Hand-over after the visit to an assembly-machine builder.

They are taking compressed air out of their pressing and clamping stations and want an electric cylinder: a push rod moved by a separate servo motor, fitting where size 50 air cylinders sit now. 1,500 a year.

**Work**
- 4,500 N push and pull, any orientation, 100 mm working stroke, 0.25 m/s.
- Their servo gives 5.5 Nm up to 3,200 rpm and has a brake.
- 500,000 full double strokes at full thrust, no regreasing.
- Backlash at most 0.03 mm. The rod may turn 0.15° either way. The machine guides the load sideways.
- While homing, it may run past either end at 10 mm/s.

**Fit**
- Front bracket, ISO 15552 size 50: four M8 bolts on a 46.5 mm square, through bore 40 mm. Their own toolroom makes these plates.
- Rod thread M16x1.5, 32 mm long. With the rod fully home, its shoulder is 37 mm ahead of the bracket face.
- Motor adapter: four M8 bolts on a 46.5 mm square, locating spigot 50 mm across and 9 mm high. Plain 12 mm drive shaft ending 29 mm behind the adapter face. Some stations use a belt: 250 N sideways, 10 mm from the shaft's end.
- Their clamp-on magnetic switches must read the position.
- Body within 75 mm square and 300 mm between the two mounting faces. Mass up to 3.2 kg, because one fitter lifts it overhead.

**Surroundings**
Indoors, 5 to 50 °C, dust and metal chips, IP40.

**Cost**
Works cost €240 without motor.

**Our means**
A cylinder maker's machine shop: sawing, milling, turning, broaching, honing, grinding, presses and assembly. Outside suppliers cover castings, forgings, stampings, extrusions, mouldings, sintered and headed parts, laser and die cutting, plating, anodising, and catalogue transmission and sealing parts.

The designer's answer:

**What turns the motor into thrust**

I rate the cylinder at 5,000 N, a little above the 4,500 N asked. A sliding trapezoidal screw at about 35% efficiency needs 4,500 × 0.005 / (2π × 0.35) = 10 Nm, and the servo has 5.5. A ball screw at 90%, with 0.3 Nm of idle drag, needs 5,000 × 0.005 / (2π × 0.9) + 0.3 = 4.7 Nm. That settles the ball screw.

The lead is boxed in from both sides. At 10 mm the torque is 8.3 Nm even at 4,500 N. At 4 mm, 0.25 m/s takes 3,750 rpm. At 5 mm it takes 3,000 rpm, so lead 5.

Half a million double strokes are 100 km, or 20 million turns. At 4.5 kN that asks for a rating of 4.5 × 20^(1/3) = 12.2 kN. I choose a bought 20 x 5 screw and nut rated 14 kN. Rolled is enough: its play is under 0.02 mm, and a ground screw would spend the cost target on accuracy nobody asked for. We have no means of making the helix, so the supplier also machines the ends and delivers the nut on its screw.

**Where the screw goes when the rod comes home**

A solid rod on a yoke ahead of the screw adds at least the stroke: 263 + 100 = 363 mm against 300. So the rod is a tube that swallows the screw. A 20 mm screw in a 23 mm bore, with a wall of about 2.5 mm, makes the rod 28 mm. The weakest section is the thread relief at its rear, 25.6 over 23, or 99 mm²: 5,000 / 99 = 50 MPa, reversing with the thrust. A notch factor of 3 makes it 150 MPa, under the 200 or so that stainless 304 endures.

This rod has a price at the front. A wiper groove 40.6 mm across would need a 45 mm spigot, 5 mm too wide for the standard 40 mm bracket bore. So the wiper is narrow: with its groove at 36 mm, a spigot of 40 mm right to its tip keeps (40 − 36) / 2 = 2 mm of wall. How well this narrow wiper cleans is to be tested.

Lengthwise, the piston is 83 mm long and 187 mm lies between the buffers. That gives 104 mm: the stroke and 2 mm of overrun at each end. At the front buffer the nut is still 6 mm from the end of the screw's thread.

When the rod is home, about 120 mm of screw hangs ahead of the nut. An acetal support on its tip slides in the tube and limits a slightly bent screw to 0.075 mm of swing. At the front buffer it is still inside the tube, by 1 mm.

**Keeping the rod from turning**

The nut drags the rod round with up to 4.7 Nm. Outside guide rods would have 5.5 mm a side between the 64 mm body and the 75 mm limit, which is too little for a rod and its bearing. One key inside would push the nut sideways. Two keys in opposite corners make a couple: 4,720 / (2 × 25.4) = 93 N each, over about 44 × 1.7 mm, or 1.2 MPa. Acetal slides bear that pressure; their wear is reckoned at the end.

They have 0.08 mm of play in 10 mm keyways, so the rod turns 0.04 / 26.2 rad = 0.09° either way. At 5 °C the slides shrink and this becomes 0.10°. At 50 °C they swell by about 0.03 mm and stay free.

**One section for the housing**

The mounting pattern puts four screws in the corners. I let the corners become lobes and the sides bulge round the bore. One aluminium extrusion then carries the 50 mm bore, both keyways, four channels at M8 core size and the grooves for switch clamps. A round tube with tie rods would need the keyways and a switch rail added. The bore and keyways are broached together, then the bore is honed.

Steel is out on mass. The barrel's plain 3 mm ring alone is 99 cm³, which adds 0.5 kg to a 2.86 kg cylinder.

The covers are sawn from a solid bar with the same lobed outline, 0.5 mm larger all round, then turned and milled. At 3,000 a year this avoids casting tools, and the front cover's bush seat and centring step come from one chucking. In the rear cover the bearing seat shares one with the motor spigot; the centring step needs a second, trued to the seat.

The customer's bolts land exactly where the cover screws sit, so the cover screws have long heads tapped M8. At 12,000 a year they are cold headed, then rolled and tapped. At 9 Nm each clamps 9 / (0.2 × 0.008) = 5.6 kN, against 1.25 kN of working load.

**Holding the screw**

Two sealed angular contact bearings sit back to back in the rear cover. A lock nut pulls the inner rings against the screw's collar, and a ring nut presses the outer rings against a shoulder. Pushing loads the ring nut; pulling loads the 5.5 mm shoulder at 5,000 / (π × 35 × 5.5) = 8 MPa. The belt's pull bends the shaft at the relief, 13.6 mm across: 250 × 22.5 / 247 = 23 MPa. The rod's pull adds 5,000 / 145 = 34 MPa. Trebled for the notch, that is 171 MPa; even soft bearing steel endures about 250.

**Air, dirt and position**

The piston pumps air, so the inside breathes through a sintered bronze disc in the rear cover. A snap-in TPU wiper cleans the rod, a laser-cut gasket closes the rear joint, and the ring nut leaves 0.25 mm round the shaft. A magnet in the piston faces the flat top of the barrel. The keys keep it there.

Bearings, guide strip, bush, circlip, filter, magnet, set screw, lock nut and jam nut are all catalogue parts.

**Putting it together**

The rear cover gets its buffer, filter, gasket and bearings. The piston, with magnet, guide strips and slides, passes over the screw's tip and screws onto the nut, where a brass-tipped set screw locks it. Tip support and circlip follow. The journal is pressed through the bearings with a sleeve behind the inner rings. A hexagon socket in the tip holds the screw while the lock nut is tightened; then comes the ring nut.

Rod end and tube go on with thread locker, and the rod end's flats tighten both joints. The barrel slides over and is screwed down. The front cover follows with bush, buffer and wiper, and last the jam nut and label.

**Against the brief**

- Thrust and torque: met by calculation, 5,000 N at 4.7 Nm.
- Stroke and speed: met, 100 mm, and 0.25 m/s at 3,000 rpm.
- Life: the screw meets it, (14 / 4.5)³ = 30 million turns against 20. The slides as drawn miss it, as reckoned under rod turning. The bearings, the wiper and grease for life are to be tested.
- Backlash: met when new, under 0.02 plus 0.003 mm from the rod's turning, against 0.03. Its growth over the life is to be tested; if it passes the limit, the nut needs preload.
- Rod turning: met when new, 0.10° at the cold end; the slides' give under load and their wear over 100 km are to be tested, since 0.05 mm more play uses up the 0.15°. Dry acetal loses about 10⁻⁶ mm³ per Nm, so 50 km on each flank take 1.2 × 50,000 × 10⁻⁶ = 0.06 mm, or 0.12 mm of play: **missed** over the life as drawn. Before release the slides need a harder-wearing material or more flank, and the keyways lasting grease.
- Overrun at 10 mm/s: to be tested. The buffers are not meant for a crash at full speed.
- Bracket: met, both the bolt square and the 40 mm bore. A fillet at the spigot's root would hold a sharp-edged plate off the face, so the spigot has an undercut there, 0.5 mm deep. The bolts must be long enough, here and at the motor, since the first 5.5 mm below the face is socket and recess, with 12 mm of thread behind it.
- Rod thread and shoulder: met, with a 32 mm stud whose last 3 mm is thread relief, and 37 mm on the rear buffer. The working stroke starts at 39.
- Motor side: sizes met, and the shaft is strong enough for 250 N; the bearings' life under belt pull and thrust together is to be tested.
- Switches: to be tested; I estimate 7 mT at the switch.
- Size: met, 64 mm square and 263 mm long, against 75 and 300.
- Mass: met, 2.86 kg against 3.2.
- IP40: met on the drawn gaps, at most 0.25 mm against the 1 mm test wire.
- Temperature: the slides' fit holds at both ends; running to be tested.
- Cost: not costed, so the €240 isn't shown; suppliers' prices and our shop hours have to be added up before release. The rolled screw, the extruded sections and the catalogue parts serve it.

Two limits remain. A ball screw runs backwards under load, so the motor's brake must hold it. A torn belt would cut that brake off and drop the load, so belt stations whose load can fall need a clamp on the load's guide in the machine, which closes when the belt tears or the drive is off. And the bush and guide rings are no substitute for the machine's own guide.

For belt stations whose load can fall, "any orientation" is **missed** so far. The model doesn't have the clamp: the load it must hold, its place on the guide and what trips it have to be worked out with the machine builder. I hold back the cylinders for these stations until the machine has it.

design.py (build123d, millimetres) builds the pieces and their assembly, and ends with product, the parts list, where each made piece names the folder of its shop programs. Its other words: bodies: what moves as one, the first standing still; joins: how the copies of a body hold; joints: a tree, each at 0 in the pose drawn; flexible: thin and springy; stops: copies that meet at the end of a range; couples: gears, screws, belts and cables; order: each copy with the way it comes from, and how far; show: about six seconds of the product at work; stands: false if it is held, hung or bolted down; mounted: what a wall, door or bench holds; comes_out: pulls right out; yearly: how many are made in a year; spec: the ratings, loads, sizes and flows of such a product.

FILE: design.py
"""Ball screw electric cylinder, size 50. Pieces lie along Z with the flat top toward +Y; profiles are (diameter, z)."""
from math import cos, radians, sin, sqrt, tan, tau

from build123d import *


STROKE, LEAD, EXTENDED = 100, 5, 48
OVERRUN = 2  # to the buffer at each end
THRUST, TORQUE = 5000, 4.8  # rated, N and Nm
RIM_EDGE, EDGE, BOLD_EDGE = 0.3, 0.5, 0.8  # chamfers
THREAD_EDGE = 0.7  # chamfer and relief depth of a thread, in pitches
PITCH, RELIEF, FINE, FINE_RELIEF = 1.5, 3, 1, 2  # thread pitches, each with the width of its relief
FIT, MOULDED_FIT, CUT_FIT = 0.05, 0.25, 0.6  # play on machined, moulded and cut pieces

# Lobed section of barrel and covers
SIDE, BULGE_D, BARREL_INSET = 64, 57, 0.5
SQUARE = 46.5  # ISO 15552 size 50
VALLEY_ANGLE, VALLEY_R, CREASE = 27.5, 2.5, 19.5
VEE_OFFSET, VEE_ROOT, VEE_HIGH = 19, 29, 3.5  # grooves for switch clamps
RUNOUT_R, RUNOUT_ANGLE = 18, 36
BODY_L, FRONT_L, REAR_L = 263, 30, 34
GASKET_T, GASKET_GAP, GASKET_INSET = 0.5, 0.4, 0.3  # squeezed by a fifth in the rear cover's rebate
GASKET_W, REBATE_W = 1.8, 2.1  # from its rim; further in, cover and barrel meet metal to metal
BARREL_L = BODY_L - FRONT_L - REAR_L
BORE, STEP_L = 50, 4  # the covers centre in the bore
KEYWAY_W, KEYWAY_TOP, KEY_TURNS = 10, 27, (45, 225)  # in opposite lobes: they take the screw's torque as a couple
BUFFER_D, BUFFER_BORE, BUFFER_T, BUFFER_SUNK = 48, 39, 4, 2
LABEL_L, LABEL_W, LABEL_T, LABEL_R, LABEL_MARGIN = 20, 15, 0.1, 0.8, 1

# Cover screws: M8 outside, and M8 inside for the ISO 15552 mounting
M8, M8_PITCH, M8_CORE, M8_CLEAR = 8, 1.25, 6.8, 8.5
HEAD_D, HEAD_SUNK, SOCKET_AF = 11.8, 0.5, 8
HEAD_L, SHANK_L, SOCKET_L = 25, 26, 5
MOUNT_THREAD_L, MOUNT_HOLE_L, BARREL_THREAD_L = 17, 20, 25
COUNTERBORE_D, COUNTERBORE_L = 13, HEAD_SUNK + HEAD_L

# Front cover, z from its joint face
SPIGOT_D, NOSE_L = 40, 20.5  # 40 d11 right to the tip, to pass the bracket's bore
UNDERCUT_D, UNDERCUT_W = 39, 2  # at the spigot's root, so that a sharp-edged plate lies flat
WIPER_D, WIPER_LIP = 34.4, 2.5
WIPER_L, LIP_GRIP, SEAT_GRIP, THROAT_D = 7, 0.8, 0.4, 29
LIP_T, HEEL_D, BEAD_D, BEAD_AT, BEAD_W = 1.3, 31, 36, 2.5, 3
BUSH_D, BUSH_L, BUSH_Z = 32, 30, 10  # ISO 3547 wrapped bush
NOSE_Z = FRONT_L + NOSE_L

# Rear cover, z from its joint face
MOTOR_SPIGOT_D, MOTOR_SPIGOT_L = 50, 9
VENT_D, VENT_Z, VENT_SUNK = 10, 7, 0.3
VENT_T, VENT_HOLE, PLENUM_D, PLENUM_L = 3, 3, 8, 1.5
CHAMBER_Z, BEARING_Z = 4.5, 10  # the two sides of the bearing shoulder
JOURNAL_D, BEARING_D, BEARING_W = 15, 35, 11  # bearing 7202-2RS
BEARING_BALL, BEARING_BALLS, SEAL_T, SEAL_SUNK = 6, 10, 1, 0.3
RING_THREAD, RING_BORE, RING_WEB = 40, 27, 1.5  # ring nut on the outer rings
RING_DRAW = 1  # the outer rings stand proud of their seat
PIN_D, PIN_L, PIN_CIRCLE, PINS = 3, 4, 33, 4
LOCK_D, LOCK_FACE, LOCK_L = 25, 21, 7  # lock nut M15x1 on the inner rings
LOCK_SLOT, LOCK_SLOTS, LOCK_SPARE = 4, 4, 1.5  # for a socket spanner; spare thread behind it
RING_Z, MOTOR_Z = BEARING_Z + 2 * BEARING_W, REAR_L + MOTOR_SPIGOT_L
RING_L = MOTOR_Z - RING_Z

# Rod, z from the shoulder of its stud
STUD_D, STUD_L, SHOULDER_OUT = 16, 32, 37  # ISO 15552 rod thread M16x1.5, and its place with the piston on the rear buffer
NECK_D, NECK_L, NECK_R = 20, 10, 1
FLATS_AF, FLATS_R, FLATS_TURN = 17, 1.5, -30
ROD_D, COLLAR_L = 28, 2.5
JAM_AF, JAM_L, JAM_TURN = 24, 8, 15
TUBE_BORE, TUBE_THREAD, TUBE_THREAD_L = 23, 27, 18
PLUG_THREAD, PLUG_L = 24, 14

# Piston, z from its front face
PISTON_D, PISTON_L = 49, 83
PILOT_L, TUBE_DEPTH, WEB_L, NUT_DEPTH = 15, 32, 3, 32
GUIDE_T, GUIDE_W, GUIDE_SPLIT, GUIDE_ZS = 1.5, 5.6, 2, (6, PISTON_L - 6)  # guide strip in grooves of ISO 10766 width
SLIDE_L, SLIDE_H, SLIDE_R, SLIDE_FLOOR = 50, 5.5, 3, 21
SLIDE_PLAY, SLIDE_GRIP = 0.08, 0.08  # in the keyway, which lets the rod turn 0.09 degrees either way; tight in the piston
MAGNET_D, MAGNET_L, MAGNET_Y, MAGNET_DEPTH = 6, 8, 19, 24  # poled along the stroke, for switches on the flat top
GRUB_D, GRUB_PITCH, GRUB_L, GRUB_Z = 4, 0.7, 6, 43.5  # locks the ball nut by its threaded nose
PAD_D, PAD_L = 1.9, 0.9  # its brass tip spares that thread
BREATHER_D, BREATHER_Z = 2.5, TUBE_DEPTH + WEB_L + RELIEF / 2  # the rod's air bypasses the ball nut
GUIDE_BORE = BORE - FIT - 2 * GUIDE_T
SLIDE_W = KEYWAY_W - SLIDE_PLAY
POCKET_W, POCKET_L = SLIDE_W - SLIDE_GRIP, SLIDE_L + MOULDED_FIT

# Ball screw, z from its bearing shoulder; ball nut, z from its shoulder
STUB_D, STUB_OUT = 12, 20  # plain, for a clamp coupling
SCREW_D, TRACK_L, TRACK_EDGE = 20, 172, 1.5
BALL_D, BALL_CIRCLE = 3.175, 20.6
TIP_D, TIP_L, CENTRE_L = 12, 12, 3
HOLD_AF, HOLD_L = 6, 6  # hexagon socket in the tip, to hold the screw against the lock nut
SUPPORT_L, SUPPORT_PLAY = 8, 0.1  # in the tube's honed bore, with room to grow at 60 C
AIR_D, AIR_CIRCLE, AIR_HOLES = 2, 17.5, 4
CLIP_GROOVE_D, CLIP_GROOVE_W = 11.5, 1.1  # DIN 471
CLIP_T, CLIP_BAND, CLIP_LUG, CLIP_HOLE, CLIP_GAP = 1, 1.8, 3.3, 1.7, 3.3
NUT_D, NUT_L, NUT_THREAD, NUT_NOSE_L = 38, 40, 35, 14  # screw-in nut with an M35x1.5 nose
NUT_WIPER_D, HOOK_D, HOOK_L, HOOK_Z = 28, 5, 2.5, 36
TIP_Z = -TRACK_L
JOURNAL_L, STUB_Z, STUB_END = 2 * BEARING_W + EDGE - FINE_RELIEF, 2 * BEARING_W + LOCK_L + LOCK_SPARE, MOTOR_Z - BEARING_Z + STUB_OUT
CLIP_Z = TIP_Z - SUPPORT_L - MOULDED_FIT - CLIP_GROOVE_W

# Places along the axis, from the front mounting face
REAR_X = BODY_L - REAR_L
BUFFER_Z = BUFFER_SUNK - STEP_L - BUFFER_T
PISTON_X = REAR_X + BUFFER_Z - OVERRUN - EXTENDED - PISTON_L
SHOULDER_X = -SHOULDER_OUT - OVERRUN - EXTENDED
TUBE_X = SHOULDER_X + NECK_L + COLLAR_L
TUBE_L = PISTON_X + TUBE_DEPTH - TUBE_X
SEAT_Z = PISTON_L - NUT_DEPTH
NUT_X, SCREW_X = PISTON_X + SEAT_Z, REAR_X + BEARING_Z


def land(d, start, end, chamfer=0):
    """One diameter of a profile, chamfered at its start: positive on a shaft, negative in a bore."""
    lead = [(d - 2 * chamfer, start)] if chamfer else []
    return [*lead, (d, start + abs(chamfer) * (1 if end > start else -1)), (d, end)]


# Turned profiles, each from an end face inward
STEP = land(BORE - FIT, -STEP_L, 0, EDGE)
BUFFER_SEAT = land(BUFFER_D, -STEP_L, BUFFER_SUNK - STEP_L)
FRONT_SPIGOT = land(SPIGOT_D, NOSE_Z, FRONT_L, BOLD_EDGE)
BUSH_SEAT = BUFFER_SEAT + land(BUFFER_BORE, BUFFER_SUNK - STEP_L, BUSH_Z - 1) + land(BUSH_D, BUSH_Z - 1, BUSH_Z + BUSH_L, -EDGE)
WIPER_SEAT = land(WIPER_D, NOSE_Z, NOSE_Z - WIPER_L, -RIM_EDGE) + land(THROAT_D, NOSE_Z - WIPER_L, BUSH_Z + BUSH_L)
MOTOR_SPIGOT = land(MOTOR_SPIGOT_D, MOTOR_Z, REAR_L, EDGE)
CHAMBER = BUFFER_SEAT + land(BUFFER_BORE, BUFFER_SUNK - STEP_L, CHAMBER_Z)
BEARING_SEAT = land(BEARING_D, RING_Z - RING_DRAW, BEARING_Z, -EDGE) + land(THROAT_D, BEARING_Z, CHAMBER_Z)
TUBE_PILOT = land(ROD_D, 0, PILOT_L, -EDGE)
NUT_SEAT = land(NUT_D, PISTON_L, SEAT_Z, -EDGE)


def relief_d(d, pitch):
    return d - 2 * THREAD_EDGE * pitch


def polar(r, angle):
    return Vector(r, 0).rotate(Axis.Z, angle)


def turn(profile, mode=Mode.ADD):
    """Revolves a profile, closed to the axis, into the part being built."""
    with BuildSketch(Plane.XZ, mode=Mode.PRIVATE) as half:
        Polygon(*[(d / 2, z) for d, z in dict.fromkeys([(0, profile[0][1]), *profile, (0, profile[-1][1])])], align=None)
    revolve(half.sketch, Axis.Z, mode=mode)


def ring(d, bore, z, length, mode=Mode.ADD):
    """A plain ring from z upward; subtracted, it is a groove."""
    with BuildSketch(Plane.XY.offset(z), mode=Mode.PRIVATE) as face:
        Circle(d / 2)
        Circle(bore / 2, mode=Mode.SUBTRACT)
    extrude(face.sketch, length, mode=mode)


def circle_at(part, d, z):
    return [e for e in part.edges().filter_by(GeomType.CIRCLE) if abs(e.radius - d / 2) + abs(e.arc_center.Z - z) < 0.01]


def corners():
    return GridLocations(SQUARE, SQUARE, 2, 2)


def vee_places():
    return [Rot(0, 0, 90 * k) * Pos(x, VEE_ROOT) for k in range(4) for x in (-VEE_OFFSET, VEE_OFFSET)]


def lobed_section(inset=0):
    """Four corner lobes, three bulged sides and a flat top."""
    centre, lobe_r, bulge_r = Vector(SQUARE / 2, SQUARE / 2), (SIDE - SQUARE) / 2 - inset, BULGE_D / 2 - inset
    arc = [centre + polar(lobe_r, a) for a in (0, 45, 90)]
    with BuildSketch() as lobe:
        with BuildLine():
            ThreePointArc(*arc)
            Polyline(arc[2], (CREASE, arc[2].Y), polar(bulge_r, 90 - VALLEY_ANGLE), (0, 0),
                     polar(bulge_r, VALLEY_ANGLE), (arc[0].X, CREASE), arc[0])
        make_face()
    with BuildSketch() as section:
        Circle(bulge_r)
        with PolarLocations(0, 4):
            add(lobe.sketch)
        Rectangle(SQUARE, SIDE / 2 - inset, align=(Align.CENTER, Align.MIN))
        fillet([v for v in section.vertices() if abs(Vector(v).length - bulge_r) < 0.01 and abs(v.Y) > 1], VALLEY_R + inset)
    return section.sketch


def barrel_section(inset, bore, hole):
    with BuildSketch() as section:
        add(lobed_section(inset))
        with Locations(vee_places()):
            Polygon((0, 0), (VEE_HIGH, VEE_HIGH), (-VEE_HIGH, VEE_HIGH), align=None, mode=Mode.SUBTRACT)
        Circle(bore / 2, mode=Mode.SUBTRACT)
        with corners():
            Circle(hole / 2, mode=Mode.SUBTRACT)
    return section.sketch


def gasket_line(inward=0):
    """What lies inside the gasket's rim, or inside a line so far in from it."""
    rim = barrel_section(GASKET_INSET, BORE, M8_CORE).face().outer_wire()
    return Face(rim.offset_2d(-inward) if inward else rim)


def keyways(stock=0):
    with BuildSketch() as ways, Locations([Rot(0, 0, angle) for angle in KEY_TURNS]):
        RectangleRounded(KEYWAY_W - 2 * stock, KEYWAY_TOP - stock, EDGE, align=(Align.CENTER, Align.MIN))
    return ways.sketch


def make_barrel():
    with BuildPart() as barrel:
        extrude(barrel_section(BARREL_INSET, BORE, M8_CORE), BARREL_L)
        extrude(keyways(), BARREL_L, mode=Mode.SUBTRACT)
        with Locations(Plane.YX, Plane.XY.offset(BARREL_L)), corners():
            Hole(M8 / 2, BARREL_THREAD_L)
        for z, way in ((0, 1), (BARREL_L, -1)):  # lead-in for the guide rings
            turn([(BORE + 2 * EDGE, z), (BORE - 2 * EDGE, z + 2 * way * EDGE)], Mode.SUBTRACT)
    return barrel.part


def vee_runout():
    """The barrel's groove fades out in the cover: the track of a 90 degree cutter that rises on an arc."""
    sections = []
    for k in range(7):
        a = radians(RUNOUT_ANGLE * (k - 1) / 5)
        root = Vector(0, 1 - cos(a), sin(a)) * RUNOUT_R
        flanks = [root + Vector(side * sqrt(1 - tan(a) ** 2), 1, tan(a)) * VEE_HIGH for side in (1, -1)]
        sections.append(Wire.make_polygon([root, *flanks]))
    return Solid.make_loft(sections)


def cover_blank(length, spigot):
    with BuildPart() as cover:
        extrude(lobed_section(), length)
        chamfer(cover.edges().group_by(Axis.Z)[-1], RIM_EDGE)
        with Locations(vee_places()):
            add(vee_runout(), mode=Mode.SUBTRACT)
        turn(STEP)
        turn(spigot)
        with Locations((0, 0, length)), corners():
            CounterBoreHole(M8_CLEAR / 2, COUNTERBORE_D / 2, COUNTERBORE_L)
    return cover.part


def make_front_cover():
    with BuildPart() as cover:
        add(cover_blank(FRONT_L, FRONT_SPIGOT))
        ring(SPIGOT_D + EDGE, UNDERCUT_D, FRONT_L, UNDERCUT_W, Mode.SUBTRACT)
        turn(BUSH_SEAT + WIPER_SEAT[::-1], Mode.SUBTRACT)
        ring(BEAD_D, ROD_D, NOSE_Z - BEAD_AT - BEAD_W, BEAD_W, Mode.SUBTRACT)
    return cover.part


def make_rear_cover():
    with BuildPart() as cover:
        add(cover_blank(REAR_L, MOTOR_SPIGOT))
        turn(land(RING_THREAD, MOTOR_Z, RING_Z - RING_DRAW) + BEARING_SEAT + CHAMBER[::-1], Mode.SUBTRACT)
        ring(RING_THREAD + EDGE, THROAT_D, RING_Z - RING_DRAW, FINE_RELIEF, Mode.SUBTRACT)
        with BuildSketch():
            Circle(SIDE)
            add(gasket_line(REBATE_W), mode=Mode.SUBTRACT)
        extrude(amount=GASKET_GAP, mode=Mode.SUBTRACT)
        with Locations(Plane((0, SIDE / 2, VENT_Z), z_dir=(0, 1, 0))):
            CounterBoreHole(VENT_HOLE / 2, VENT_D / 2 + FIT, VENT_SUNK + VENT_T, SIDE / 2)
            Hole(PLENUM_D / 2, VENT_SUNK + VENT_T + PLENUM_L)  # spreads the air over the filter
    return cover.part


def socket_section():
    with BuildSketch() as socket:  # twelve points: two hexagons
        for angle in (0, 30):
            RegularPolygon(SOCKET_AF / 2 + FIT, 6, major_radius=False, rotation=angle)
    return socket.sketch


def make_cover_screw():
    with BuildPart() as screw:
        turn(land(HEAD_D, HEAD_L, 0, RIM_EDGE) + land(M8, -SHANK_L, 0, THREAD_EDGE * M8_PITCH)[::-1])
        extrude(Pos(0, 0, HEAD_L) * socket_section(), -SOCKET_L, mode=Mode.SUBTRACT)
        with Locations((0, 0, HEAD_L)):
            CounterBoreHole(M8_CORE / 2, M8 / 2, MOUNT_THREAD_L, MOUNT_HOLE_L)
    return screw.part


def make_gasket():
    with BuildPart() as gasket:
        with BuildSketch():
            add(gasket_line())
            add(gasket_line(GASKET_W), mode=Mode.SUBTRACT)
        extrude(amount=GASKET_T)
    return gasket.part


def make_buffer():
    with BuildPart() as buffer:
        ring(BUFFER_D - CUT_FIT, BUFFER_BORE, 0, BUFFER_T)
    return buffer.part


def make_label():
    r = BULGE_D / 2 - BARREL_INSET
    wrap = 360 * LABEL_W / (tau * r)
    with BuildPart() as label:
        with BuildSketch(Plane.XZ.rotated((0, 0, -wrap / 2))), Locations((r, 0)):
            Rectangle(LABEL_T, LABEL_L, align=Align.MIN)
        revolve(axis=Axis.Z, revolution_arc=wrap)
        fillet(label.edges().group_by(SortBy.LENGTH)[0], LABEL_R)
    return label.part


def make_wiper():
    """z from the cover's nose. The lip, hollow behind, flexes on the rod; the bead snaps into the cover's groove."""
    lip, heel, seat, bead = (ROD_D - LIP_GRIP) / 2, HEEL_D / 2, (WIPER_D + SEAT_GRIP) / 2, BEAD_D / 2 - FIT
    foot = MOULDED_FIT - WIPER_L
    with BuildPart() as wiper:
        with BuildSketch(Plane.XZ):
            Polygon((lip, WIPER_LIP), (THROAT_D / 2, WIPER_LIP - LIP_T), (heel, 0), (heel + RIM_EDGE, foot), (seat - EDGE, foot),
                    (seat, -BEAD_AT - BEAD_W), (bead, -BEAD_AT - 1), (bead, -BEAD_AT), (seat, -BEAD_AT), (seat, EDGE),
                    (THROAT_D / 2, WIPER_LIP), align=None)
        revolve(axis=Axis.Z)
    return wiper.part


def make_rod_tube():
    with BuildPart() as tube:
        shoulder = TUBE_L - TUBE_THREAD_L
        turn(land(ROD_D - FIT, 0, shoulder, RIM_EDGE) + land(TUBE_THREAD, TUBE_L, shoulder, THREAD_EDGE * FINE)[::-1])
        turn(land(PLUG_THREAD, 0, PLUG_L + FINE_RELIEF) + land(TUBE_BORE, PLUG_L + FINE_RELIEF, TUBE_L), Mode.SUBTRACT)
        ring(ROD_D, relief_d(TUBE_THREAD, FINE), shoulder, FINE_RELIEF, Mode.SUBTRACT)
    return tube.part


def make_rod_end():
    back = NECK_L + COLLAR_L
    with BuildPart() as end:
        turn(land(STUD_D, -STUD_L, 0, THREAD_EDGE * PITCH) + land(NECK_D, 0, NECK_L, EDGE) + land(ROD_D - FIT, NECK_L, back, BOLD_EDGE)
             + land(PLUG_THREAD, back + PLUG_L, back, THREAD_EDGE * FINE)[::-1])
        fillet(circle_at(end, NECK_D, NECK_L), NECK_R)
        chamfer(circle_at(end, ROD_D - FIT, back), RIM_EDGE)
        ring(NECK_D, relief_d(STUD_D, PITCH), -RELIEF, RELIEF, Mode.SUBTRACT)
        ring(ROD_D, relief_d(PLUG_THREAD, FINE), back, FINE_RELIEF, Mode.SUBTRACT)
        with BuildSketch(Plane.XZ), Locations((0, NECK_L - NECK_R - NECK_D / 2)), GridLocations(FLATS_AF + NECK_D, 0, 2, 1):
            RectangleRounded(NECK_D, NECK_D, FLATS_R)
        extrude(amount=NECK_D, both=True, mode=Mode.SUBTRACT)
    return end.part


def top(y, z):
    """A plane that looks up, with its x across the cylinder."""
    return Plane((0, y, z), x_dir=(1, 0, 0), z_dir=(0, 1, 0))


def slide_places():
    return [Rot(0, 0, angle) * top(SLIDE_FLOOR, PISTON_L / 2).location for angle in KEY_TURNS]


def make_piston():
    web = TUBE_DEPTH + WEB_L
    with BuildPart() as piston:
        turn(land(PISTON_D, 0, PISTON_L))
        chamfer(piston.edges().filter_by(GeomType.CIRCLE), EDGE)
        turn(TUBE_PILOT + land(TUBE_THREAD, PILOT_L, TUBE_DEPTH) + land(TUBE_BORE, TUBE_DEPTH, web)
             + land(NUT_THREAD, web, SEAT_Z) + NUT_SEAT[::-1], Mode.SUBTRACT)
        ring(TUBE_THREAD + EDGE, SCREW_D, TUBE_DEPTH - FINE_RELIEF, FINE_RELIEF, Mode.SUBTRACT)
        ring(NUT_THREAD + EDGE, SCREW_D, web, RELIEF, Mode.SUBTRACT)
        for z in GUIDE_ZS:
            ring(BORE, GUIDE_BORE, z - GUIDE_W / 2, GUIDE_W, Mode.SUBTRACT)
        with BuildSketch(*slide_places()):
            RectangleRounded(POCKET_W, POCKET_L, SLIDE_R)
        for d, z in ((GRUB_D, GRUB_Z), (BREATHER_D, BREATHER_Z)):
            with BuildSketch(top(0, z)):
                Circle(d / 2)
        extrude(amount=PISTON_D, mode=Mode.SUBTRACT)
        with BuildSketch(), Locations((0, MAGNET_Y)):
            Circle(MAGNET_D / 2 + FIT)
        extrude(amount=MAGNET_DEPTH, mode=Mode.SUBTRACT)
    return piston.part


def make_guide_ring():
    with BuildPart() as guide:
        ring(GUIDE_BORE + 2 * GUIDE_T, GUIDE_BORE, (MOULDED_FIT - GUIDE_W) / 2, GUIDE_W - MOULDED_FIT)
        with Locations((-BORE / 2, 0)):
            Box(BORE / 2, GUIDE_SPLIT, GUIDE_W, mode=Mode.SUBTRACT)
    return guide.part


def make_slide():
    """A key, pressed between the flanks of the piston's pocket."""
    with BuildPart() as slide:
        with BuildSketch():
            RectangleRounded(SLIDE_W, SLIDE_L, SLIDE_R)
        extrude(amount=SLIDE_H)
        chamfer(slide.edges().filter_by(Axis.Z, reverse=True), RIM_EDGE)
    return slide.part


def make_ball_screw():
    """Rolled and hardened; its supplier machines the ends and delivers it with the nut on."""
    with BuildPart() as groove:
        with BuildLine() as path:
            Helix(LEAD, LEAD, BALL_CIRCLE / 2)
        with BuildSketch(Plane.XZ), Locations((BALL_CIRCLE / 2, 0)):
            Circle(BALL_D / 2)
        sweep(path=path.line, is_frenet=True)
    with BuildPart() as screw:
        turn(land(SCREW_D, TIP_Z, 0, TRACK_EDGE))
        for z in range(0, TIP_Z - LEAD, -LEAD):
            add(Pos(0, 0, z) * groove.part, mode=Mode.SUBTRACT)
        turn(land(TIP_D, TIP_Z - TIP_L, TIP_Z, EDGE))
        turn(land(STUB_D, STUB_END, STUB_Z, EDGE) + land(JOURNAL_D, STUB_Z, 0, THREAD_EDGE * FINE))
        ring(SCREW_D, relief_d(JOURNAL_D, FINE), JOURNAL_L, FINE_RELIEF, Mode.SUBTRACT)
        ring(SCREW_D, CLIP_GROOVE_D, CLIP_Z, CLIP_GROOVE_W, Mode.SUBTRACT)
        turn([(2 * CENTRE_L * tan(radians(30)), STUB_END), (0, STUB_END - CENTRE_L)], Mode.SUBTRACT)
        with BuildSketch(Plane.XY.offset(TIP_Z - TIP_L)):
            RegularPolygon(HOLD_AF / 2, 6, major_radius=False)
        extrude(amount=HOLD_L, mode=Mode.SUBTRACT)
    return screw.part


def make_ball_nut():
    with BuildPart() as nut:  # with its balls, returns and a wiper sunk into each end as one
        turn(land(NUT_THREAD, -NUT_NOSE_L, 0, THREAD_EDGE * PITCH) + land(NUT_D - FIT, 0, NUT_L))
        chamfer(nut.edges().filter_by(GeomType.CIRCLE).group_by(SortBy.RADIUS)[-1], EDGE)
        ring(NUT_D, relief_d(NUT_THREAD, PITCH), -RELIEF, RELIEF, Mode.SUBTRACT)
        for z in (-NUT_NOSE_L, NUT_L - EDGE):
            turn(land(NUT_WIPER_D, z, z + EDGE), Mode.SUBTRACT)
        Hole(SCREW_D / 2)
        with Locations(top(NUT_D / 2, HOOK_Z)):
            Hole(HOOK_D / 2, HOOK_L)  # for a hook spanner
    return nut.part


def air_holes():
    return PolarLocations(AIR_CIRCLE / 2, AIR_HOLES, 180 / AIR_HOLES)


def make_tip_support():
    with BuildPart() as support:
        turn(land(TUBE_BORE - SUPPORT_PLAY, 0, SUPPORT_L))
        chamfer(support.edges().filter_by(GeomType.CIRCLE), EDGE)
        Hole((TIP_D + FIT) / 2)
        with air_holes():
            Hole(AIR_D / 2)  # vent the tube
    return support.part


def make_bearing_outer():
    mean = (JOURNAL_D + BEARING_D) / 2
    with BuildPart() as outer:  # its back lies on z = 0
        turn(land(BEARING_D, 0, BEARING_W))
        chamfer(outer.edges().filter_by(GeomType.CIRCLE), EDGE)
        turn(land(mean + 0.4 * BEARING_BALL, 0, BEARING_W / 2) + land(mean + 0.94 * BEARING_BALL, BEARING_W / 2, BEARING_W), Mode.SUBTRACT)
        with Locations((0, 0, BEARING_W / 2)):
            Torus(mean / 2, 0.52 * BEARING_BALL, mode=Mode.SUBTRACT)
        for z in (SEAL_SUNK, BEARING_W - SEAL_SUNK - SEAL_T):  # lip seals keep the grease in and shut the drive end to air
            ring(mean + BEARING_BALL, mean - 0.6 * BEARING_BALL, z, SEAL_T)
    return outer.part


def make_bearing_inner():
    mean = (JOURNAL_D + BEARING_D) / 2
    with BuildPart() as inner:  # with its cage and balls as one
        ring(mean - 0.6 * BEARING_BALL, JOURNAL_D, 0, BEARING_W)
        chamfer(inner.edges().filter_by(GeomType.CIRCLE).group_by(SortBy.RADIUS)[0], EDGE)
        ring(mean + 1.5, mean - 1.5, 2, BEARING_W - 4)
        with Locations((0, 0, BEARING_W / 2)), PolarLocations(mean / 2, BEARING_BALLS):
            Sphere(BEARING_BALL / 2)
    return inner.part


def make_ring_nut():
    with BuildPart() as nut:
        turn(land(RING_THREAD, 0, RING_L))
        chamfer(nut.edges().filter_by(GeomType.CIRCLE), THREAD_EDGE * FINE)
        turn(land(RING_BORE, 0, RING_L - RING_WEB) + land(STUB_D + EDGE, RING_L - RING_WEB, RING_L), Mode.SUBTRACT)
        with Locations((0, 0, RING_L)), PolarLocations(PIN_CIRCLE / 2, PINS):
            Hole(PIN_D / 2, PIN_L)  # for a pin spanner
    return nut.part


def make_lock_nut():
    with BuildPart() as nut:
        turn(land(LOCK_D, 0, LOCK_L, (LOCK_D - LOCK_FACE) / 2))
        Hole(JOURNAL_D / 2)
        with PolarLocations(LOCK_D / 2, LOCK_SLOTS):
            Box(LOCK_SLOT - EDGE, LOCK_SLOT, 2 * LOCK_L, mode=Mode.SUBTRACT)
    return nut.part


def make_jam_nut():
    with BuildPart() as nut:
        turn(land(JAM_AF + 6, 0, JAM_L))
        chamfer(nut.edges().filter_by(GeomType.CIRCLE), 3 * tan(radians(30)), 3, reference=nut.faces().filter_by(GeomType.CYLINDER)[0])
        with BuildSketch():
            RegularPolygon(JAM_AF / 2, 6, major_radius=False)
            Circle(STUD_D / 2, mode=Mode.SUBTRACT)
        extrude(amount=JAM_L, mode=Mode.INTERSECT)
    return nut.part


def make_rod_bush():
    with BuildPart() as bush:  # as pressed in, with its slit closed
        ring(BUSH_D, ROD_D, 0, BUSH_L)
        chamfer(bush.edges().filter_by(GeomType.CIRCLE), EDGE)
    return bush.part


def make_circlip():
    with BuildPart() as clip:
        with BuildSketch():
            with Locations((-EDGE, 0)):
                Circle(CLIP_GROOVE_D / 2 + CLIP_BAND - EDGE)
            with Locations([polar((CLIP_GROOVE_D + CLIP_LUG) / 2, a) for a in (-26, 26)]):
                Circle(CLIP_LUG / 2 - 0.1)
                Circle(CLIP_HOLE / 2, mode=Mode.SUBTRACT)
            Circle(CLIP_GROOVE_D / 2, mode=Mode.SUBTRACT)
            Rectangle(TIP_D, CLIP_GAP, align=(Align.MIN, Align.CENTER), mode=Mode.SUBTRACT)
        extrude(amount=CLIP_T)
    return clip.part


def make_set_screw():
    with BuildPart() as screw:
        turn(land(PAD_D, 0, PAD_L) + land(GRUB_D, PAD_L, GRUB_L, EDGE))
        with BuildSketch(Plane.XY.offset(GRUB_L)):
            RegularPolygon(GRUB_D / 4, 6, major_radius=False)
        extrude(amount=-0.6 * GRUB_D, mode=Mode.SUBTRACT)
    return screw.part


def make_magnet():
    with BuildPart() as magnet:
        turn(land(MAGNET_D, 0, MAGNET_L))
    return magnet.part


def make_vent_filter():
    with BuildPart() as disc:
        turn(land(VENT_D, 0, VENT_T, RIM_EDGE))
    return disc.part


def at(x):
    """A piece's frame on the cylinder's axis."""
    return Plane((x, 0, SIDE / 2), x_dir=(0, 1, 0), z_dir=(1, 0, 0)).location


def thread(male, d, pitch, start, end, x=0, y=0):
    return {"male": male, "d": d, "pitch": pitch, "from": [x, y, start], "to": [x, y, end]}


def made(folder, material, finish, *threads, **more):
    return {"folder": folder, "material": material, "finish": finish, "threads": list(threads), **more}


def put(way, travel, *copies):
    return {"put": list(copies), "from": list(way), "travel": travel}


if __name__ == "__main__":
    flip = Rot(0, 180, 0)
    front, rear, piston, screw = at(FRONT_L) * flip, at(REAR_X), at(PISTON_X), at(SCREW_X)
    pair = [at(SCREW_X + BEARING_W) * flip, at(SCREW_X + BEARING_W)]  # a matched pair, back to back, preloaded by the lock nut
    seats = [cover * Pos(0, 0, length - COUNTERBORE_L) * c for cover, length in ((front, FRONT_L), (rear, REAR_L)) for c in corners()]
    cover_screw, buffer, guide, slide = make_cover_screw(), make_buffer(), make_guide_ring(), make_slide()
    outer, inner = make_bearing_outer(), make_bearing_inner()
    assembly = Compound(children=[
        at(FRONT_L) * make_barrel(),  # Barrel-1
        front * make_front_cover(),  # Front cover-1
        rear * make_rear_cover(),  # Rear cover-1
        *[seat * cover_screw for seat in seats],  # Cover screw
        at(REAR_X + (GASKET_GAP - GASKET_T) / 2) * make_gasket(),  # Gasket-1
        *[cover * Pos(0, 0, BUFFER_Z) * buffer for cover in (front, rear)],  # Buffer
        front * Pos(0, 0, NOSE_Z) * make_wiper(),  # Wiper-1
        front * Pos(0, 0, BUSH_Z) * make_rod_bush(),  # Rod bush-1
        rear * top(SIDE / 2 - VENT_SUNK - VENT_T, VENT_Z).location * make_vent_filter(),  # Vent filter-1
        at(FRONT_L + BARREL_L - LABEL_MARGIN - LABEL_L) * Rot(0, 0, 180) * make_label(),  # Label-1
        *[place * outer for place in pair],  # Bearing outer ring
        *[place * inner for place in pair],  # Bearing inner ring
        rear * Pos(0, 0, RING_Z) * make_ring_nut(),  # Ring nut-1
        rear * Pos(0, 0, RING_Z) * make_lock_nut(),  # Lock nut-1
        screw * make_ball_screw(),  # Ball screw-1
        screw * Pos(0, 0, TIP_Z - SUPPORT_L) * make_tip_support(),  # Tip support-1
        screw * Pos(0, 0, CLIP_Z) * make_circlip(),  # Circlip-1
        at(NUT_X) * make_ball_nut(),  # Ball nut-1
        piston * make_piston(),  # Piston-1
        *[piston * Pos(0, 0, z) * guide for z in GUIDE_ZS],  # Guide ring
        *[piston * place * slide for place in slide_places()],  # Slide
        piston * Pos(0, MAGNET_Y, MAGNET_DEPTH - MAGNET_L) * make_magnet(),  # Magnet-1
        piston * top(NUT_THREAD / 2, GRUB_Z).location * make_set_screw(),  # Set screw-1
        at(TUBE_X) * make_rod_tube(),  # Rod tube-1
        at(SHOULDER_X) * Rot(0, 0, FLATS_TURN) * make_rod_end(),  # Rod end-1
        at(SHOULDER_X - JAM_L) * Rot(0, 0, JAM_TURN) * make_jam_nut(),  # Jam nut-1
    ])

FORE, AFT, UP, AXIS = [-1, 0, 0], [1, 0, 0], [0, 0, 1], [SCREW_X + BEARING_W, 0, SIDE / 2]
TRAVEL = [-EXTENDED - OVERRUN, STROKE - EXTENDED + OVERRUN]
PER_MM = 360 / LEAD
FRONT_SCREWS, REAR_SCREWS = ([f"Cover screw-{first + k}" for k in range(4)] for first in (1, 5))  # tightened to 9 Nm
BEARING = {"bought": "angular contact bearing 7202-2RS, 15 x 35 x 11, 40 deg, sealed both sides, greased for life",
           "material": "bearing steel 100Cr6", "finish": "ground steel", "grams": 22}
BALL_SCREW = {"bought": f"rolled ball screw and screw-in nut {SCREW_D} x {LEAD}, thread {TRACK_L} long, 14 kN, accuracy C7, axial play under 0.02, "
                        "3600 rpm, with wipers, greased for life", "material": "bearing steel 100Cr6"}  # 110 km at the rated thrust

product = {
    "name": "Ball screw electric cylinder, size 50, stroke 100, lead 5",
    "yearly": 1500,
    "pieces": {
        "Barrel": made("barrel", "aluminium 6063-T6", "anodised aluminium",
                       *[thread(False, M8, M8_PITCH, a, b, c.position.X, c.position.Y) for c in corners()
                         for a, b in ((0, BARREL_THREAD_L), (BARREL_L, BARREL_L - BARREL_THREAD_L))]),
        "Front cover": made("front_cover", "aluminium 6061-T6", "matt grey anodised aluminium"),
        "Rear cover": made("rear_cover", "aluminium 6061-T6", "matt grey anodised aluminium", thread(False, RING_THREAD, FINE, MOTOR_Z, RING_Z)),
        "Cover screw": made("cover_screw", "bolt steel 23MnB4", "zinc steel",
                            thread(True, M8, M8_PITCH, -SHANK_L, 0), thread(False, M8, M8_PITCH, HEAD_L, HEAD_L - MOUNT_THREAD_L)),
        "Gasket": made("gasket", "rubber NBR", "black rubber"),
        "Buffer": made("buffer", "rubber PU", "black rubber"),
        "Wiper": made("wiper", "TPU", "#b92c14 plastic"),
        "Label": made("label", "PET", "#c9c7bf plastic"),
        "Ring nut": made("ring_nut", "free-cutting steel 11SMnPb30", "zinc steel", thread(True, RING_THREAD, FINE, 0, RING_L)),
        "Tip support": made("tip_support", "acetal (POM)", "white plastic"),
        "Piston": made("piston", "aluminium 6061-T6", "aluminium",
                       thread(False, TUBE_THREAD, FINE, PILOT_L, TUBE_DEPTH), thread(False, NUT_THREAD, PITCH, SEAT_Z, TUBE_DEPTH + WEB_L),
                       {"male": False, "d": GRUB_D, "pitch": GRUB_PITCH, "from": [0, PISTON_D / 2, GRUB_Z], "to": [0, NUT_THREAD / 2, GRUB_Z]}),
        "Slide": made("slide", "acetal (POM)", "black plastic"),
        "Rod tube": made("rod_tube", "stainless steel 304", "polished stainless steel",
                         thread(False, PLUG_THREAD, FINE, 0, PLUG_L + FINE_RELIEF), thread(True, TUBE_THREAD, FINE, TUBE_L, TUBE_L - TUBE_THREAD_L)),
        "Rod end": made("rod_end", "stainless steel 303", "stainless steel", thread(True, STUD_D, PITCH, -STUD_L, 0),
                        thread(True, PLUG_THREAD, FINE, NECK_L + COLLAR_L + PLUG_L, NECK_L + COLLAR_L)),
        "Ball screw": {**BALL_SCREW, "finish": "bright steel", "grams": 445,
                       "threads": [thread(True, SCREW_D, LEAD, TIP_Z, 0), thread(True, JOURNAL_D, FINE, STUB_Z, 2 * BEARING_W)]},
        "Ball nut": {**BALL_SCREW, "finish": "ground steel", "grams": 260,
                     "threads": [thread(False, SCREW_D, LEAD, EDGE - NUT_NOSE_L, NUT_L - EDGE), thread(True, NUT_THREAD, PITCH, -NUT_NOSE_L, -RELIEF)]},
        "Guide ring": {"bought": f"piston guide strip {GUIDE_W} x {GUIDE_T}, cut for a {BORE} bore", "material": "PTFE, carbon filled",
                       "finish": "black plastic", "grams": 2.5, "flexible": True},
        "Bearing outer ring": BEARING,
        "Bearing inner ring": BEARING,
        "Lock nut": {"bought": "self-locking slotted shaft nut M15 x 1, 25 x 7, all metal", "material": "steel C45",
                     "finish": "blackened steel", "grams": 14, "threads": [thread(False, JOURNAL_D, FINE, 0, LOCK_L)]},
        "Rod bush": {"bought": "wrapped composite bush 28 x 32 x 30", "material": "mild steel strip with sintered bronze and PTFE lining",
                     "finish": "tin-plated steel", "grams": 42},
        "Vent filter": {"bought": "porous sintered bronze filter disc 10 x 3, 100 um", "material": "sintered bronze", "finish": "bronze", "grams": 1.3},
        "Circlip": {"bought": "shaft circlip DIN 471 12 x 1, groove 11.5 x 1.1", "material": "spring steel", "finish": "blackened steel",
                    "grams": 0.5, "flexible": True},
        "Magnet": {"bought": f"MAGNET {MAGNET_D}x{MAGNET_L}"},
        "Set screw": {"bought": "set screw with brass tip M4 x 6, socket 2", "material": "alloy steel 42CrMo4", "finish": "blackened steel",
                      "grams": 0.35, "threads": [thread(True, GRUB_D, GRUB_PITCH, PAD_L, GRUB_L)]},  # screw and tip as one
        "Jam nut": {"bought": "ISO4035 M16x1.5", "finish": "stainless steel"},
    },
    "bodies": {
        "housing": ["Barrel-1"],
        "screw": ["Ball screw-1", "Bearing inner ring-1", "Bearing inner ring-2", "Lock nut-1", "Circlip-1"],
        "support": ["Tip support-1"],
        "rod": ["Piston-1", "Ball nut-1", "Guide ring-1", "Guide ring-2", "Slide-1", "Slide-2", "Magnet-1", "Set screw-1", "Rod tube-1", "Rod end-1"],
        "jam nut": ["Jam nut-1"],
    },
    "joins": [
        ["Rod bush-1", "Front cover-1", "press"], ["Wiper-1", "Front cover-1", "snap"], ["Vent filter-1", "Rear cover-1", "glue"],
        ["Buffer-1", "Front cover-1", "glue"], ["Buffer-2", "Rear cover-1", "glue"], ["Label-1", "Barrel-1", "glue"],
        ["Magnet-1", "Piston-1", "glue"], ["Slide-1", "Piston-1", "press"], ["Slide-2", "Piston-1", "press"],
        # Screwed tight with thread locker
        ["Rod tube-1", "Piston-1", "glue"], ["Rod end-1", "Rod tube-1", "glue"], ["Ball nut-1", "Piston-1", "glue"],
        ["Set screw-1", "Piston-1", "glue"], ["Ring nut-1", "Rear cover-1", "glue"],
        *[[name, "Barrel-1", "glue"] for name in FRONT_SCREWS + REAR_SCREWS],
    ],
    "joints": [
        # Not self-locking: the user's motor or its brake holds the rod under load
        {"name": "drive", "type": "hinge", "on": "housing", "moves": "screw", "at": AXIS, "axis": AFT, "range": [PER_MM * s for s in TRAVEL]},
        {"name": "stroke", "type": "slide", "on": "housing", "moves": "rod", "at": [PISTON_X, 0, SIDE / 2], "axis": FORE, "range": TRAVEL},
        {"name": "float", "type": "hinge", "on": "screw", "moves": "support", "at": [SCREW_X + TIP_Z, 0, SIDE / 2], "axis": AFT},
        {"name": "jam", "type": "screw", "on": "rod", "moves": "jam nut", "at": [SHOULDER_X, 0, SIDE / 2], "axis": FORE, "pitch": PITCH,
         "range": [0, 360 * STUD_L / PITCH], "comes_out": True},
    ],
    "couples": [{"follows": "stroke", "drive": "drive", "ratio": 1 / PER_MM, "between": ["Ball nut-1", "Ball screw-1"]}],
    "stops": [{"joint": "stroke", "at": TRAVEL[0], "between": ["Piston-1", "Buffer-2"]},
              {"joint": "stroke", "at": TRAVEL[1], "between": ["Piston-1", "Buffer-1"]}],
    "order": [
        {"put": ["Rear cover-1"]}, put(FORE, 10, "Buffer-2"), put(UP, 10, "Vent filter-1"), put(FORE, 20, "Gasket-1"),
        *[put(AFT, 40, f"Bearing inner ring-{k}", f"Bearing outer ring-{k}") for k in (1, 2)],
        {"group": "carriage", "steps": [
            {"put": ["Piston-1"]}, put(FORE, 30, "Magnet-1"), put(FORE, 15, "Guide ring-1"), put(AFT, 15, "Guide ring-2"),
            *[put((at(0) * place).z_axis.direction, 10, f"Slide-{k + 1}") for k, place in enumerate(slide_places())]]},
        {"group": "spindle", "steps": [  # the nut never leaves its screw
            {"put": ["Ball screw-1", "Ball nut-1"]}, put(FORE, 130, "@carriage"), put(UP, 15, "Set screw-1"),
            put(FORE, 20, "Tip support-1"), put(FORE, 10, "Circlip-1")]},
        put(FORE, 80, "@spindle"), put(AFT, 40, "Lock nut-1"), put(AFT, 40, "Ring nut-1"),  # a sleeve backs the inner rings as the journal goes in
        # The rod end's flats tighten both of the tube's threads at once
        {"group": "rod", "steps": [{"put": ["Rod tube-1"]}, put(FORE, 20, "Rod end-1")]}, put(FORE, 80, "@rod"),
        put(FORE, 360, "Barrel-1"), put(AFT, 60, *REAR_SCREWS),
        {"group": "nose", "steps": [
            {"put": ["Front cover-1"]}, put(AFT, 50, "Rod bush-1"), put(AFT, 10, "Buffer-1"), put(FORE, 15, "Wiper-1")]},
        put(FORE, 170, "@nose"), put(FORE, 60, *FRONT_SCREWS),
        put(FORE, 40, "Jam nut-1"), put([0, -1, 0], 10, "Label-1"),
    ],
    "show": [{"move": {"drive": PER_MM * (STROKE - EXTENDED)}, "seconds": 1.5}, {"move": {"drive": -PER_MM * EXTENDED}, "seconds": 3},
             {"move": {"drive": 0}, "seconds": 1.5}],
    "stands": False,
    "mounted": ["Front cover-1"],  # by its face; the four bolts go into the cover screws' heads
    "spec": {
        "size": [BODY_L + MOTOR_SPIGOT_L + STUB_OUT + STUD_L - SHOULDER_X, SIDE, SIDE], "ip": 40,
        "grams": 2860,
        # The front has the standard's square, threads and spigot
        "mates": [["Front cover-1", "ISO cylinder front 50", [0, 0, SIDE / 2], FORE], ["Rod end-1", "rod thread M16x1.5"],
                  ["Rear cover-1", "motor adapter spigot 50", [BODY_L, 0, SIDE / 2], AFT], ["Ball screw-1", "plain shaft 12 h6"],
                  ["Cover screw-1", "M8"], ["Cover screw-5", "M8"]],
        "work": [{"drive": "drive", "by": "motor", "out": "stroke", "travel": STROKE + 2 * OVERRUN, "newtons": THRUST, "rated": 1000 * TORQUE}],
        "loads": [{"on": "Rod end-1", "newtons": THRUST, "way": AFT}, {"on": "Rod end-1", "newtons": THRUST, "way": FORE},
                  {"joint": "drive", "newton_metres": TORQUE},
                  {"on": "Ball screw-1", "newtons": 300, "way": [0, 0, -1], "at": [BODY_L + MOTOR_SPIGOT_L + STUB_OUT / 2, 0, SIDE / 2]}],
    },
}
